**Kick-off: lens mount adapter, C/Y lens to M body**

Photographers who own manual SLR lenses with the C/Y bayonet want to use them on M-mount bodies. We will make a rigid adapter without glass. Focus and aperture stay on the lens; there is no rangefinder coupling and no circuit. Plan for 1,500 a year.

**Interfaces (mm, seen from the lens)**
- Lens: register 45.5, throat 48. Three lugs, 47.4 across, enter unequal gaps; their front faces lie 2.6 behind the seat. It locks by turning 70° clockwise, and one lug has a square locking notch. Aperture levers stand out behind the mount and must move freely.
- Camera: register 27.8, throat 43.9. It takes four lugs, 43.5 across, behind sprung lugs; the wider one selects the finder frame. A latch drops into the adapter's seat.
- With everything locked, the camera's latch lies 100° anticlockwise of the lens's notch.

**Targets**
- Seat to seat 17.65 to 17.70 mm at 20 °C, finished, so that every lens reaches infinity.
- At most 100 g, and 75 mm across over everything.
- Light path at least 35 mm wide; no light leaks or bright reflections.
- Seats stay closed in any attitude under a 0.5 kg lens centred 50 mm ahead of its seat.
- The locked lens withstands a twist of 3 N·m either way.
- Mounting takes at most 0.6 N·m.
- One finger releases the lens by pressing: at most 5 N and 1.5 mm of travel. The release sits within 20° of the camera's latch, where the finger already looks for it. A 50 N push does no harm.
- Use from −10 to 50 °C, outdoors, in sweaty hands.

We are a small precision-parts firm with CNC milling, turning and grinding. Suppliers near us do casting, stamping, moulding, laser cutting, wire forming, heat treatment, plating and anodising, and stock standard hardware.

**Design reasoning**

Sizes are in mm. Angles run anticlockwise as seen from the lens, with the lens's notch at 265.5° and the camera's latch at 5.5°.

## What the two mounts leave us

The registers differ by 45.5 − 27.8 = 17.7. Everything that locks the lens must fit into that length, outside the light path.

- **Lens weight.** 5 N at 50 mm gives 250 N·mm. Tipping about the throat's edge, at radius 24.4, takes 250 / 24.4 = 10.2 N. With the worst mix of tipping and straight pull, the seats need √(10.2² + 5²) = 11.4 N.
- **Twist.** 3 N·m at the latch tooth's tip, radius 22.4, is 134 N.

## Getting the parts behind the lugs

1. **Two main pieces: a barrel and a screwed-on lens flange.** A one-piece body would save three screws. But the springs and latch sit behind the front lugs, and a 52.4 spring ring cannot pass a 48 throat. The joint also lets each piece have its own material.

2. **Barrel in aluminium 6061-T6, matte black anodised.** It weighs about 49 g of the total 72 g. In brass it would weigh about 150 g and break the 100 g limit alone. The rear lugs are cut on it, so the black bore runs to its end. The 39.5 bore leaves a 1 mm wall in the neck behind the camera seat. Ahead of it, a 50 mm chamber gives the aperture levers room.

3. **Flange in brass C360, chrome plated.** The lens's seat rubs on it at every change, so it gets the harder skin. It is 2.1 thick because the lens's lugs begin 2.6 behind the seat: 0.4 of spring strip fits between, with 0.1 to spare.

4. **Focus set by two turned lengths.** Barrel bed and flange add up to 17.645 bare. Coats add 0.03, giving 17.675. Tolerances of ±0.012 and ±0.010 keep it between 17.653 and 17.697, if the coats are at their nominal thickness. The spring ring lies on a ledge 0.45 below the bed, so its thickness has no part in the focus.

## Pulling the lens onto its seat

5. **One ring with three leaves.** Separate leaves would each need their own fixing. A ring of hard 301 strip is held captive by the flange and keyed by an ear on the latch's pivot pin.

6. **Low arches, entered from the root.** Each leaf rises 0.6, and the lens lug flattens it by 0.5. The lug meets the attached end first, so it cannot catch an edge. Bends are rounded to R45: pressing one flat strains the surface by 0.2 / 45 = 0.44 %, about 850 MPa. I estimate up to 0.65 % at the highest crest of a lot, about 1250 MPa. Full-hard 301 yields from about 965, so the strip must be ordered in a harder temper, or such crests will take a set.

   I estimate 13 N per leaf and 38 N in all. With crests and strip thickness all at one limit, that becomes 17 or 73 N. These figures need testing.

## A tooth that a twist cannot open

7. **A rocking arm.** A plain sliding tooth would have to be pulled outward, and would sit 100° from the camera's latch. An arm turns an inward press into an outward swing and carries it round the mount. The button sits at 352°, 13.5° from the latch.

8. **Pivot close to the tooth.** The pin is 33° from the tooth at radius 27.3. Its distance along the tooth's radius is 27.3 × cos 33° = 22.9, which is 0.5 outside the load line at 22.4. A 3 N·m twist therefore draws the tooth in with 134 × 0.5 = 67 N·mm. A pivot midway to the button would lie 2.5 inside that line, and the twist would force the latch open with about 335 N·mm against the spring's 33.

   The price is travel. The button's lever is 22 against the tooth's 15, so a full swing of 6.7° takes 2.5 mm. Even at the brief's 20° limit it would take 2.3.

9. **Arm in hardened 420 sheet, 4 thick.** The tooth overlaps a 47.4 lug by 1.3. Swung out, its tip reaches radius 24.2, which is 0.25 clear of the largest lug that the gaps admit. Its back then rests on the pocket wall, so a hard push ends in the barrel. At the spring's bore, the weakest section, I estimate about 300 MPa under a 50 N push.

10. **Pivot pin: a 2.5 × 10 hardened dowel.** With the load at the arm's top edge, it bends with 134 × 4 / 1.53 = 350 MPa. Its free end also keys the flange.

11. **Latch spring: 0.4 wire, 2.6 outside, 5 active coils.** Its rate is about 4.1 N/mm. Fitted 1.3 short of free length, it pushes with 5.3 N at a 6.1 lever. That is 1.5 N at the button, rising to about 2.4 N.

12. **Stop block on the flange's back.** It ends the turn at 70°. Three M1.6 screws at 0.1 N·m clamp with about 310 N each, and hold 3 × 310 × 0.15 × 27.7 = 3.9 N·m by friction.

## Making 1,500 a year

Dies do not pay at this number, so the main pieces are cut from tube, bar and sheet.

- **Barrel:** turned from tube with both seats and both registers in one chucking; milled, tumbled, anodised. Pocket corners are round, and tapped holes are drilled deeper than their threads.
- **Flange:** turned from tube with both faces and both registers in one chucking. A ridge on the back is milled down to the stop. Gaps end in a 2 mm cutter radius, except for a 30° ramp at the start of the first. Tumbled and plated.
- **Spring ring:** laser-cut, formed over a mandrel, electropolished. Each is then pressed to its fitted height on a force gauge and passed only up to 50 N.
- **Arm:** laser-cut, drilled and reamed soft, then hardened, tumbled and blackened.
- **Button:** turned from 303 bar and tumbled.
- **Latch spring:** coiled with closed ends.
- **Bought:** dowel pin, M1.6 × 4 screws.

## Putting it together from the lens side

1. Press the pin into the barrel until it stands 0.9 above the bed.
2. Push the greased button into its hole from inside.
3. Put the spring into the arm's bore, pinch the two, and lower the eye over the pin.
4. Lay the ring on its ledge, arches toward the camera.
5. Seat the flange, set its stop to the tooth on a gauge, and tighten the screws with thread lock.
6. Measure the length at three points; try lock and release on master mounts.

## Against the brief

- **Seat to seat:** not shown yet. 17.653 to 17.697 leaves 0.003 at each end for the spread of the coats. Their limits must be agreed with the suppliers, and the turning tolerances tightened to suit.
- **Mass:** met, 72 g.
- **Width:** met, 66.4 over the button.
- **Light path:** met, 39.5.
- **Light leaks and reflections:** to be tested. Flat seats, the rim and the button's collar block straight paths.
- **Aperture levers:** to be tested on real lenses.
- **Seats closed:** to be tested. The lowest estimate is 17 N against 11.4 N needed.
- **Twist, unlocking:** met by calculation. **Locking:** to be tested, since it relies on screw friction.
- **Mounting torque:** to be tested. At a friction of 0.2, 38 N gives about 0.4 N·m, but a ring at the edge of a lot, with 73 N, would give about 0.7. The force gauge therefore stops rings above 50 N, which gives at most 0.4 × 50 / 38 = 0.53 N·m, at the cost of some scrap. A torque trial on real lenses must confirm the friction before the first order of rings.
- **Release force:** to be tested; about 3 N with friction.
- **Release travel:** missed. The lug is free after 1.8 and the stroke ends at 2.5, with the button's head about level with the grip band. That is this pivot's price for a latch that needs no friction to hold. With this pivot, 1.5 needs a lever of 1.5 / 0.117 = 12.8, so a button 39° from the camera's latch and a softer latch spring. Moving the pivot straight outward would not help, as both levers grow alike. Moving it away from the tooth as well would: at 44° and radius 31.8, a button at the 20° limit travels 1.74 × 18.7 / 22.1 = 1.47, and a twist still draws the tooth in. That takes a wider barrel, to be worked out within the 75 limit. Question to the buyer, should it not fit: may the button sit 39° away, or may the travel stay?
- **Release position:** met, 13.5°.
- **50 N push:** to be tested; the estimate is about 300 MPa in hardened steel.
- **−10 to 50 °C:** met for the fit. The recess closes on the flange by 0.005 in the cold, against at least 0.03 of clearance.
- **Weather and sweat:** to be tested. The dowel is plain bearing steel, though the flange covers it.
- **Notch fit:** tooth overlap and rotational play still need a trial on real lenses.
- **Camera fit:** to be tried on real bodies. The four lugs, 43.5 across with one wider, and the latch's notch are drawn.

## Open points

Not yet in the model that follows:

- **Seat-to-seat tolerances:** to be tightened once the limits of the coats are agreed.
- **Button travel:** holds up the model's release until the wider barrel is worked out or the buyer answers, as barrel and arm depend on it.

design.py (build123d, millimetres) builds the pieces and their assembly, and ends with product, the parts list, where each made piece names the folder of its shop programs. Its other words: bodies: what moves as one, the first standing still; joins: how the copies of a body hold; joints: a tree, each at 0 in the pose drawn; stops: copies that meet at the end of a range; followers: pushed along until they touch; springs: their two ends; order: each copy with the way it comes from, and how far; show: about six seconds of the product at work; stands: false if it is held, hung or bolted down; carries: the load of its use; yearly: how many are made in a year; spec: the ratings, loads, sizes and flows of such a product; tolerances: datums, sizes and fits that matter, by piece.

FILE: design.py
"""Lens mount adapter, C/Y lens to M body.

Pieces are built with z along the optical axis, toward the lens.
Angles run anticlockwise from three o'clock, as the lens sees them.
"""
from math import cos, degrees, radians, sin, sqrt, tan

from build123d import *


# Coats; pieces are drawn and cut without them
CHROME, ANODISE = 0.01, 0.01  # half of the anodising grows outward
FIT_BAND = 0.04  # IT8; a fit's coat brings it to the middle of this band

# C/Y bayonet, female; the lens locks clockwise
CY_REGISTER, CY_THROAT, LUG_TIP_D = 45.5, 48, 45.3
THROAT_D = CY_THROAT + FIT_BAND / 2 + 2 * CHROME  # H8 once plated
GAP_D, RUN_OUT_R, RAMP_ANGLE = 47.9, 2, 30
GAPS = [(-28.5, 27), (81.5, 131.5), (211, 257)]  # from centre to centre of the run-outs
LUG_T, GAP_DEPTH, LOCK_TURN = 1.3, 1.5, 70
LENS_LUG_DEPTH = 2.6  # from the seat to the face of the lens's lugs

# M bayonet, male
M_REGISTER, M_SEAT_D, M_SEAT_H = 27.8, 52, 2.5
M_THROAT, M_SPIGOT_H, M_NECK_D = 43.9, 1.2, 41.5
M_SPIGOT_D = M_THROAT - FIT_BAND / 2 - ANODISE  # h8 once anodised
M_LUG_D, M_LUG_T, M_GAP_D, M_LENGTH = 43.5, 1.6, 41.6, 5.3
M_GAPS = [(-15, 30), (70, 120), (160, 210), (250, 300)]  # the wider lug selects the finder frame
M_LEAD_R, M_LEAD_D, M_LEAD_TURN = 23.9, 5.8, 2  # a cone bevels the leading end of each lug
NOTCH_AT, NOTCH_R, NOTCH_W, NOTCH_DEPTH = 5.5, 24, 2.2, 1  # for the camera's latch

# Lens flange
FLANGE_D, EDGE, THROAT_EDGE = 59.4, 0.3, 0.4
DOT_AT, DOT_R, DOT_D = 280.5, 28, 2.1
STOP_SPAN, STOP_IN = (133, GAPS[2][0] - LOCK_TURN), 23.1
FLANGE_T, STOP_OUT, STOP_H = 2.1, 24.6, 1.8

# Flange screws, JCIS 10-70 type 1, in chamfered counterbores
SCREWS, SCREW_AT, SCREW_R, CBORE_D, SINK_D = 3, 6.5, 27.7, 2.6, 3.1
HEAD_D, CROSS_L, CROSS_W, CROSS_TURN = 2.4, 2, 0.5, 50
SCREW_D, SCREW_PITCH, SCREW_L, HEAD_H, CROSS_DEPTH = 1.6, 0.35, 4, 0.5, 0.8
CLEAR_D, CBORE_DEPTH, TAP_DEPTH, CORE_DEPTH = 1.8, 0.8, 3.9, 5

# Spring ring: one arched leaf behind each lug, and an ear over the pivot pin
RING_D, RING_T, SLIT, EAR_D = 52.4, 0.4, 0.8, 4.4
LEAF_AT, LEAF_IN, LEAF_W, LEAF_CORNER = 50, 22.8, 1.6, 1.2
LEAF_FOOT, SLIT_END, LEAF_ROOT = 20.5, 25.5, 29  # degrees from the crest; the bends are radial
LEAF_BEND_R = 45  # so wide a round springs back from being pressed flat
LEAF_PRESS, LEAF_SCATTER = 0.5, 0.2  # each crest stands so far into the lens lug's path, plus or minus as formed
LEAF_R, LEAF_RISE = LEAF_IN + LEAF_W / 2, LENS_LUG_DEPTH + LEAF_PRESS - FLANGE_T - RING_T
LEAF_HALF = LEAF_R * tan(radians(LEAF_FOOT))
CREST_BEND = 2 * degrees((LEAF_HALF - sqrt(LEAF_HALF ** 2 - 2 * LEAF_BEND_R * LEAF_RISE)) / LEAF_BEND_R)  # the legs run from the round to the feet
FOOT_BEND = CREST_BEND / 2 / cos(radians(LEAF_FOOT))

# Barrel; z = 0 is the camera seat
FOCUS_ROOM = 0.025  # the longest adapter of a lot still lets the lens reach infinity
LENS_SEAT = CY_REGISTER - M_REGISTER - FOCUS_ROOM - 2 * CHROME - ANODISE
BED = LENS_SEAT - FLANGE_T
LEDGE_D, LEDGE = RING_D + 0.3, BED - RING_T - 0.05  # the spring ring lies below the bed, so it has no part in the focus
RIM_D, RECESS_D, BAND_D, BORE_D = 62, 59.5, 64, 39.5
FLUTES, FLUTE_AT, FLUTE_STEP = 36, -44.5, 8
FLUTE_D, FLUTE_R = 3, 33
RELIEF_SPAN = (131.5, 219.5)
RIM_TOP, RELIEF_DEPTH = LENS_SEAT - 0.3, 1
BAND_FRONT, BAND_REAR = 12.5, 5
CHAMBER_D, CHAMBER_FLOOR = 50, 4.5  # clears the lens's aperture levers

# Release button, fitted from inside; places along it are radii from the optical axis
BUTTON_AT, GUIDE_D, BUTTON_TOP, DOME_H = 352, 3, 34.4, 0.4
BUTTON_D, BUTTON_Z, STROKE = GUIDE_D - 0.05, 13, 2.5
COLLAR_D, CROWN_H = 3.8, 0.2
WELL_WALL, WELL_W, WELL_CORNER = 28.6, 9, 2.3

# Latch arm: the button pushes one end in, and the tooth at the other swings out of the lens lug's notch
TOOTH_AT, TOOTH_TIP, TOOTH_W = 265.5, 22.4, 2.6
TOOTH_SLANT, TOOTH_ROUND = 0.2, 0.3  # the tip lies level once swung out; the lens lug's sloping end lifts its round
TOOTH_HOOK = 2  # the locking flank is undercut, which keeps the load at the tip
ARM_T, ARM_IN, ARM_OUT, ARM_END, ARM_CORNER = 4, 24.8, 27.9, BUTTON_AT + 2, 0.5
SWING, LUG_ROOM, BOSS_D, EYE_D = 6.7, 24.2, 4.2, 2.6
POCKET_SPAN, POCKET_WALL, POCKET_W = (262, 341), 29.7, 6  # the back of the tooth stops on the wall
POCKET_R, POCKET_FLOOR = POCKET_WALL - POCKET_W / 2, BED - RING_T - ARM_T - 0.3

# Pivot pin, ISO 8734; its free end keys the spring ring and the flange
PIVOT_AT, PIVOT_R = TOOTH_AT + 33, 27.3  # outside the tangent at the tooth's tip, so a twist on the lens draws the tooth in
PIN_D, PIN_L, KEY_D, KEY_DEPTH = 2.5, 10, 2.8, 1.3
PIN_HOLE_D, PIN_HOLE_DEPTH, PIN_SUNK = 2.48, 5.2, 4.4  # pressed in to a stop on the punch

# Latch spring, in a bore of the arm and against the pocket's wall
SPRING_AT, SPRING_IN, SPRING_BORE = PIVOT_AT - 13, 25.3, 2.8
SPRING_D, WIRE_D, SPRING_FREE, SPRING_COILS = 2.6, 0.4, 5.7, 5
SPRING_Z = POCKET_FLOOR + ARM_T / 2

OUTWARD, INWARD = (Align.MIN, Align.CENTER), (Align.MAX, Align.CENTER)
UP, DOWN = (Align.CENTER, Align.CENTER, Align.MIN), (Align.CENTER, Align.CENTER, Align.MAX)


def polar(r, angle):
    return Vector(r * cos(radians(angle)), r * sin(radians(angle)))


def arc(r, start, end):
    return Edge.make_circle(r, start_angle=start, end_angle=end)


def sector(inner, outer, start, end):
    with BuildSketch() as sketch:
        with BuildLine():
            for r in (inner, outer):
                CenterArc((0, 0), r, start, end - start)
            for angle in (start, end):
                Line(polar(inner, angle), polar(outer, angle))
        make_face()
    return sketch.sketch


def radial(r, angle, z):
    """A place whose z axis points away from the optical axis, and whose x axis points to the camera."""
    return Rot(0, 0, angle) * Pos(r, 0, z) * Rot(0, 90, 0)


def corners(sketch, *points):
    return [sketch.vertices().sort_by_distance(point)[0] for point in points]


def barrel_section():
    """The turned outline, as radius and z."""
    lug_face = M_LUG_T - M_LENGTH
    with BuildSketch() as section:
        Polygon((BORE_D / 2, -M_LENGTH), (M_LUG_D / 2, -M_LENGTH), (M_LUG_D / 2, lug_face), (M_NECK_D / 2, lug_face),
                (M_NECK_D / 2, -M_SPIGOT_H), (M_SPIGOT_D / 2, -M_SPIGOT_H), (M_SPIGOT_D / 2, 0),
                (M_SEAT_D / 2, 0), (M_SEAT_D / 2, M_SEAT_H), (BAND_D / 2, BAND_REAR), (BAND_D / 2, BAND_FRONT),
                (RIM_D / 2, BAND_FRONT + (BAND_D - RIM_D) / 2), (RIM_D / 2, RIM_TOP),
                (RECESS_D / 2, RIM_TOP), (RECESS_D / 2, BED), (LEDGE_D / 2, BED), (LEDGE_D / 2, LEDGE), (CHAMBER_D / 2, LEDGE),
                (CHAMBER_D / 2, CHAMBER_FLOOR), (BORE_D / 2, CHAMBER_FLOOR), align=None)
        chamfer(corners(section, (RIM_D / 2, RIM_TOP), (RECESS_D / 2, RIM_TOP), (M_SEAT_D / 2, 0),
                        (M_SPIGOT_D / 2, -M_SPIGOT_H), (M_LUG_D / 2, -M_LENGTH)), EDGE)
        chamfer(corners(section, (BORE_D / 2, CHAMBER_FLOOR)), THROAT_EDGE)
    return section.sketch


def well_outline():
    with BuildSketch() as outline, PolarLocations(WELL_WALL, 1, BUTTON_AT):
        RectangleRounded(WELL_W, WELL_W, WELL_CORNER, align=INWARD)
    return outline.sketch


def make_barrel():
    with BuildPart() as barrel:
        with BuildSketch(Plane.XZ):
            add(barrel_section())
        revolve()
        with BuildSketch():  # grip flutes
            with PolarLocations(FLUTE_R, FLUTES, FLUTE_AT, FLUTES * FLUTE_STEP):
                Circle(FLUTE_D / 2)
        extrude(amount=BED, mode=Mode.SUBTRACT)
        with BuildSketch(Plane.XY.offset(RIM_TOP)):  # lowered stretch of the rim
            add(sector(CHAMBER_D / 2, BAND_D / 2, *RELIEF_SPAN))
        extrude(amount=-RELIEF_DEPTH, mode=Mode.SUBTRACT)
        with BuildSketch(Plane.XY.offset(-M_LENGTH)):  # gaps between the M lugs
            for gap in M_GAPS:
                SlotArc(arc(M_GAP_D / 2 + RUN_OUT_R, *gap), 2 * RUN_OUT_R)
        extrude(amount=M_LUG_T, mode=Mode.SUBTRACT)
        with Locations((0, 0, M_LUG_T - M_LENGTH)):  # lead-ins for the camera's springs
            with Locations([polar(M_LEAD_R, end + M_LEAD_TURN) for _, end in M_GAPS]):
                Cone(0, M_LEAD_D / 2, M_LEAD_D / 2, align=DOWN, mode=Mode.SUBTRACT)
        with BuildSketch():  # notch in the camera seat
            SlotCenterPoint(polar(M_SEAT_D / 2, NOTCH_AT), polar(NOTCH_R, NOTCH_AT), NOTCH_W)
        extrude(amount=NOTCH_DEPTH, mode=Mode.SUBTRACT)
        with BuildSketch(Plane.XY.offset(BED)):  # pocket of the latch arm, and well for the button's collar
            SlotArc(arc(POCKET_R, *POCKET_SPAN), POCKET_W)
            add(well_outline())
        extrude(amount=POCKET_FLOOR - BED, mode=Mode.SUBTRACT)
        with Locations(radial(BAND_D / 2, BUTTON_AT, BUTTON_Z)):  # guide of the button
            Hole(GUIDE_D / 2, BAND_D / 2 - ARM_OUT)
        with Locations((0, 0, POCKET_FLOOR)), PolarLocations(PIVOT_R, 1, PIVOT_AT):  # seat of the pivot pin
            Hole(PIN_HOLE_D / 2, PIN_HOLE_DEPTH)
        with Locations((0, 0, BED)), PolarLocations(SCREW_R, SCREWS, SCREW_AT):  # tapped holes
            Hole(SCREW_D / 2, TAP_DEPTH)
            Hole((SCREW_D - SCREW_PITCH) / 2, CORE_DEPTH)
    return barrel.part


def make_flange():
    """z = 0 is its back, which the lens lugs run behind."""
    with BuildPart() as flange:
        with BuildSketch(Plane.XZ) as section:
            Polygon((LUG_TIP_D / 2, 0), (FLANGE_D / 2, 0), (FLANGE_D / 2, FLANGE_T), (THROAT_D / 2, FLANGE_T),
                    (THROAT_D / 2, LUG_T), (LUG_TIP_D / 2, LUG_T), align=None)
            chamfer(corners(section, (FLANGE_D / 2, 0), (FLANGE_D / 2, FLANGE_T), (LUG_TIP_D / 2, LUG_T)), EDGE)
            chamfer(corners(section, (THROAT_D / 2, FLANGE_T)), THROAT_EDGE)
        revolve()
        with BuildSketch():  # rotation stop
            add(sector(STOP_IN, STOP_OUT, *STOP_SPAN))
        extrude(amount=-STOP_H)
        with BuildSketch(Plane.XY.offset(LUG_T)):  # gaps for the lens lugs; the first begins with a ramp
            for gap in GAPS:
                SlotArc(arc(GAP_D / 2 - RUN_OUT_R, *gap), 2 * RUN_OUT_R)
            with Locations(Location(polar(GAP_D / 2 - RUN_OUT_R, GAPS[0][0]), GAPS[0][0] - 90 - RAMP_ANGLE)):
                Rectangle(2 * RUN_OUT_R, 2 * RUN_OUT_R, align=OUTWARD)
        extrude(amount=-GAP_DEPTH, mode=Mode.SUBTRACT)
        with Locations((0, 0, FLANGE_T)):
            with PolarLocations(SCREW_R, SCREWS, SCREW_AT):
                CounterBoreHole(CLEAR_D / 2, CBORE_D / 2, CBORE_DEPTH)
                Cone(0, SINK_D / 2, SINK_D / 2, align=DOWN, mode=Mode.SUBTRACT)
            with PolarLocations(DOT_R, 1, DOT_AT):  # index dimple
                Cone(0, DOT_D / 2, DOT_D / 2, align=DOWN, mode=Mode.SUBTRACT)
        with PolarLocations(PIVOT_R, 1, PIVOT_AT):  # takes the pivot pin's end, so it fits one way only
            Cylinder(KEY_D / 2, KEY_DEPTH, align=UP, mode=Mode.SUBTRACT)
    return flange.part


def ring_outline():
    """The spring ring from the lens side, with the crest of one leaf on the x axis."""
    inner, ear = LEAF_IN + LEAF_W + SLIT, polar(PIVOT_R, PIVOT_AT - LEAF_AT)
    with BuildSketch() as leaf:
        add(sector(LEAF_IN, inner, -LEAF_FOOT, LEAF_ROOT))
        chamfer(corners(leaf, polar(LEAF_IN, -LEAF_FOOT), polar(LEAF_IN, LEAF_ROOT)), LEAF_CORNER)  # clear of the flange's gaps
        SlotArc(arc(inner - SLIT / 2, -LEAF_FOOT, SLIT_END), SLIT, mode=Mode.SUBTRACT)
    with BuildSketch() as outline:
        Circle(RING_D / 2)
        with Locations(ear):
            Circle(EAR_D / 2)
            fillet(outline.vertices().sort_by_distance(ear)[:2], SLIT)
            Circle(KEY_D / 2, mode=Mode.SUBTRACT)
        Circle(inner, mode=Mode.SUBTRACT)
        with PolarLocations(0, len(GAPS)):
            add(leaf.sketch)
    return outline.sketch


def leg(side):
    """The plane of a leaf's leg, on the face that the lens lug meets: 1 is the ramp, -1 runs to the tip."""
    return Plane(Rot(0, 0, side * LEAF_FOOT) * Rot(side * FOOT_BEND, 0, 0))


def make_spring_ring():
    with BuildPart() as arch:
        with BuildSketch(Plane.YZ.rotated((0, 0, LEAF_FOOT))) as ramp:
            Polygon((0, 0), (LEAF_R, 0), (LEAF_R, RING_T), (-LEAF_R, RING_T), polar(-LEAF_R, FOOT_BEND), align=None)
            fillet(corners(ramp, (0, 0)), LEAF_BEND_R)
        extrude(amount=RING_D)
        extrude(sector(LEAF_IN - SLIT, RING_D / 2, -SLIT_END, 2 * LEAF_FOOT), 2 * LEAF_RISE, both=True, mode=Mode.INTERSECT)
        split(bisect_by=leg(-1))
        fillet(arch.edges().sort_by_distance((LEAF_R, 0))[0], LEAF_BEND_R + RING_T)
    with BuildPart() as leaf:
        thicken(arch.faces().filter_by(lambda face: face.normal_at().Z < -0.5), -RING_T)
        with BuildSketch():
            add(ring_outline())
            Circle(LEAF_IN + LEAF_W + SLIT / 2, mode=Mode.INTERSECT)
        extrude(amount=2 * LEAF_RISE, both=True, mode=Mode.INTERSECT)
    with BuildPart() as ring:
        with BuildSketch():
            add(ring_outline())
            Circle(LEAF_IN + LEAF_W + SLIT / 2, mode=Mode.SUBTRACT)
        extrude(amount=RING_T)
        with PolarLocations(0, len(GAPS)):
            add(leaf.part)
    return ring.part


def arm_outline():
    """The latch arm from the lens side, about the optical axis."""
    pivot, height = polar(PIVOT_R, PIVOT_AT), ARM_OUT - TOOTH_TIP
    hook, flank = height * tan(radians(TOOTH_HOOK)), polar(TOOTH_W / 2, TOOTH_AT + 90)
    with BuildSketch() as outline:
        add(sector(ARM_IN, ARM_OUT, TOOTH_AT, ARM_END))
        with Locations(pivot - polar(PIVOT_R, PIVOT_AT - SWING)):  # the lens lugs pass the end that swings in
            Circle(LUG_ROOM, mode=Mode.SUBTRACT)
        with PolarLocations(TOOTH_TIP, 1, TOOTH_AT):  # tooth for the square notch of a C/Y lens
            Polygon((0, -TOOTH_W / 2), (height, hook - TOOTH_W / 2), (height, TOOTH_W / 2), (TOOTH_SLANT, TOOTH_W / 2), align=None)
        Circle(ARM_OUT, mode=Mode.INTERSECT)
        with Locations(pivot):
            Circle(BOSS_D / 2)
        fillet(corners(outline, polar(TOOTH_TIP, TOOTH_AT) + flank), TOOTH_ROUND)
        fillet(corners(outline, polar(ARM_IN, TOOTH_AT) + flank, polar(ARM_IN, ARM_END), polar(ARM_OUT, ARM_END)), ARM_CORNER)
        fillet(outline.vertices().sort_by_distance(pivot)[:2], BOSS_D / 2)
    return outline.sketch


def make_latch_arm():
    with BuildPart() as arm:
        with BuildSketch():
            add(arm_outline())
        extrude(amount=ARM_T)
        with PolarLocations(PIVOT_R, 1, PIVOT_AT):
            Hole(EYE_D / 2)
        with Locations(radial(SPRING_IN, SPRING_AT, ARM_T / 2)):
            Cylinder(SPRING_BORE / 2, POCKET_WALL - SPRING_IN, align=UP, mode=Mode.SUBTRACT)
    return arm.part


def make_button():
    """z = 0 is the crown of its collar, which bears on the latch arm."""
    shoulder, top = WELL_WALL - ARM_OUT, BUTTON_TOP - ARM_OUT
    with BuildPart() as button:
        with BuildSketch(Plane.XZ):
            with BuildLine():
                middle = Line((0, 0), (0, top))
                side = Polyline((COLLAR_D / 2, CROWN_H), (COLLAR_D / 2, shoulder), (BUTTON_D / 2, shoulder), (BUTTON_D / 2, top - DOME_H))
                for end in (0, 1):
                    TangentArc(middle @ end, side @ end, tangent=(1, 0))
            make_face()
        revolve()
    return button.part


def make_latch_spring():
    with BuildPart() as spring:
        with BuildSketch():
            Circle(SPRING_D / 2)
            Circle(SPRING_D / 2 - WIRE_D, mode=Mode.SUBTRACT)
        extrude(amount=POCKET_WALL - SPRING_IN)
    return spring.part


def make_screw():
    floor = HEAD_H - CROSS_DEPTH
    with BuildPart() as screw:
        Cylinder(HEAD_D / 2, HEAD_H, align=UP)
        fillet(screw.edges().sort_by(Axis.Z)[-1], EDGE / 2)
        Cylinder(SCREW_D / 2, SCREW_L, align=DOWN)
        for plane in (Plane.XZ, Plane.YZ):  # cross recess
            with BuildSketch(plane):
                Polygon((-CROSS_W / 2, floor), (CROSS_W / 2, floor), (CROSS_L / 2, HEAD_H), (-CROSS_L / 2, HEAD_H), align=None)
            extrude(amount=CROSS_W / 2, both=True, mode=Mode.SUBTRACT)
    return screw.part


def make_pivot_pin():
    with BuildPart() as pin:
        Cylinder(PIN_D / 2, PIN_L, align=UP)
        chamfer(pin.edges().filter_by(GeomType.CIRCLE), PIN_D / 10)
    return pin.part


POSE = Pos(0, 0, BAND_D / 2) * Rot(90, 0, 0)
FRONT = [0, -1, 0]


def point(r, angle, z):
    return list(radial(r, angle, z).position)


def spot(r, angle, z):
    return list((POSE * radial(r, angle, z)).position)


def way(angle):
    return [cos(radians(angle)), 0, sin(radians(angle))]


def coated(growth):
    """The limits of a fit, which is gauged after its coat has changed the diameter by growth."""
    return [growth - FIT_BAND / 2, growth + FIT_BAND / 2]


if __name__ == "__main__":
    screw = Pos(0, 0, LENS_SEAT - CBORE_DEPTH) * Rot(0, 0, CROSS_TURN) * make_screw()
    assembly = Compound(children=[
        POSE * make_barrel(),  # Barrel-1
        POSE * Pos(0, 0, BED) * make_flange(),  # Lens flange-1
        POSE * Pos(0, 0, BED - RING_T) * Rot(0, 0, LEAF_AT) * make_spring_ring(),  # Spring ring-1
        POSE * Pos(0, 0, POCKET_FLOOR) * make_latch_arm(),  # Latch arm-1
        POSE * Rot(0, 0, PIVOT_AT) * Pos(PIVOT_R, 0, POCKET_FLOOR - PIN_SUNK) * make_pivot_pin(),  # Pivot pin-1
        POSE * radial(SPRING_IN, SPRING_AT, SPRING_Z) * make_latch_spring(),  # Latch spring-1
        POSE * radial(ARM_OUT, BUTTON_AT, BUTTON_Z) * make_button(),  # Release button-1
        *[POSE * place * screw for place in PolarLocations(SCREW_R, SCREWS, SCREW_AT, rotate=False)],  # Flange screw
    ])

product = {
    "name": "Lens mount adapter, C/Y lens to M body",
    "yearly": 1500,
    "pieces": {
        "Barrel": {"folder": "barrel", "material": "aluminium 6061-T6", "finish": "matte black anodised"},
        "Lens flange": {"folder": "flange", "material": "brass C360", "finish": "chrome"},
        "Spring ring": {"folder": "spring_ring", "material": "stainless spring steel 301", "finish": "stainless steel"},
        "Latch arm": {"folder": "latch_arm", "material": "stainless steel 420", "finish": "blackened steel"},
        "Latch spring": {"folder": "latch_spring", "material": "stainless spring steel 301", "finish": "stainless steel"},
        "Release button": {"folder": "button", "material": "stainless steel 303", "finish": "stainless steel"},
        "Pivot pin": {"bought": f"ISO 8734 hardened dowel pin {PIN_D}x{PIN_L}", "material": "bearing steel 100Cr6", "finish": "steel"},
        "Flange screw": {"bought": f"JCIS 10-70 type 1 cross-recessed pan head screw M{SCREW_D}x{SCREW_L}, thread lock",
                         "material": "stainless steel 304", "finish": "stainless steel",
                         "threads": [{"male": True, "d": SCREW_D, "pitch": SCREW_PITCH, "from": [0, 0, 0], "to": [0, 0, -SCREW_L]}]},
    },
    "bodies": {"frame": ["Barrel-1"], "button": ["Release button-1"], "latch": ["Latch arm-1"]},
    "joins": [["Pivot pin-1", "Barrel-1", "press"]],

    "joints": [  # lens and camera are not pieces, so the turns that lock the two bayonets are left out
        {"name": "release", "type": "slide", "on": "frame", "moves": "button",  # it is round, and free to spin as well
         "at": spot(WELL_WALL, BUTTON_AT, BUTTON_Z), "axis": way(BUTTON_AT + 180), "range": [0, STROKE]},
        {"name": "latch", "type": "hinge", "on": "frame", "moves": "latch",
         "at": spot(PIVOT_R, PIVOT_AT, POCKET_FLOOR), "axis": FRONT, "range": [0, SWING]},
    ],
    "stops": [{"joint": "release", "at": 0, "between": ["Release button-1", "Barrel-1"]},
              {"joint": "release", "at": STROKE, "between": ["Release button-1", "Latch arm-1"]},  # the arm is then on its own stop
              {"joint": "latch", "at": SWING, "between": ["Latch arm-1", "Barrel-1"]}],
    "followers": [{"joint": "latch", "between": ["Latch arm-1", "Release button-1"], "toward": -1}],

    "springs": [{"copy": "Latch spring-1", "from": ["frame", spot(POCKET_WALL, SPRING_AT, SPRING_Z)],
                 "to": ["latch", spot(SPRING_IN, SPRING_AT, SPRING_Z)]}],
    "order": [
        {"put": ["Barrel-1"]},
        {"put": ["Pivot pin-1"], "from": FRONT, "travel": 15},
        {"put": ["Release button-1"], "path": [list(-10 * Vector(way(BUTTON_AT))), list(15 * Vector(FRONT))]},
        {"group": "latch", "steps": [{"put": ["Latch arm-1"]}, {"put": ["Latch spring-1"], "from": way(SPRING_AT), "travel": 10}]},
        {"put": ["@latch"], "from": FRONT, "travel": 15},  # a fingertip holds the spring into its bore until the rim takes over
        {"put": ["Spring ring-1"], "from": FRONT, "travel": 15},
        {"put": ["Lens flange-1"], "from": FRONT, "travel": 15},
        {"put": [f"Flange screw-{n + 1}" for n in range(SCREWS)], "from": FRONT, "travel": 15},
    ],
    "show": 2 * [{"move": {"release": STROKE}, "seconds": 2}, {"move": {"release": 0}, "seconds": 1}],
    "stands": False,  # in use the camera holds it
    "carries": [{"on": ["Lens flange-1"], "newtons": 5}],
    "spec": {
        "size": [None, LENS_SEAT + M_LENGTH, BAND_D], "grams": 72, "celsius": [-10, 50],
        "work": [{"drive": "release", "by": "finger", "out": "latch", "travel": SWING}],
        "loads": [{"on": "Lens flange-1", "newtons": 5, "at": spot(0, 0, LENS_SEAT + 50)},  # a lens of 0.5 kg
                  {"on": "Latch arm-1", "newtons": 135, "way": way(TOOTH_AT + 90),  # a hand twists the locked lens with 3 N m
                   "at": spot(TOOTH_TIP, TOOTH_AT, POCKET_FLOOR + ARM_T)}],
    },
    "tolerances": {  # the seats set the focus; spigot, recess and throat centre the lens; the walls of pocket and well stop the latch
        "Barrel": {"general": "ISO 2768-mK", "datums": [[0, SCREW_R, BED], [0, RECESS_D / 2, BED + 1]], "features": [
            {"at": [0, NOTCH_R, 0], "place": 0.012},
            {"at": [0, M_SPIGOT_D / 2, -EDGE], "size": coated(ANODISE)},
            {"at": [0, RECESS_D / 2, BED + 1], "size": [-0.03, 0]},
            {"at": [0, CHAMBER_D / 2 + 1, LEDGE], "place": 0.02},
            {"at": point(POCKET_WALL, TOOTH_AT, SPRING_Z), "size": "JS10"},
            {"at": point(WELL_WALL, BUTTON_AT, POCKET_FLOOR + EDGE), "place": 0.05},
            {"at": point(WELL_WALL + 1, BUTTON_AT, BUTTON_Z), "size": "JS9"},
            {"at": point(PIVOT_R, PIVOT_AT, POCKET_FLOOR - 1), "size": "H7", "position": 0.1}]},
        "Lens flange": {"general": "ISO 2768-mK", "datums": [[0, SCREW_R, 0], [0, FLANGE_D / 2, FLANGE_T / 2]], "features": [
            {"at": [0, SCREW_R, FLANGE_T], "place": 0.01},
            {"at": [0, THROAT_D / 2, LUG_T + EDGE], "size": coated(-2 * CHROME)},
            {"at": [0, FLANGE_D / 2, FLANGE_T / 2], "size": coated(2 * CHROME)}]},
        "Spring ring": {"general": "ISO 2768-fH", "datums": [[0, RING_D / 2 - EDGE, RING_T]], "features": [  # the ramp up to each crest
            {"at": list((leaf * leg(1).location * Pos(polar(LEAF_R, -0.4 * LEAF_FOOT))).position), "place": LEAF_SCATTER}
            for leaf in PolarLocations(0, len(GAPS))]},
        "Release button": {"general": "ISO 2768-fH", "features": [{"at": [BUTTON_D / 2, 0, STROKE], "size": "h9"}]},
    },
}
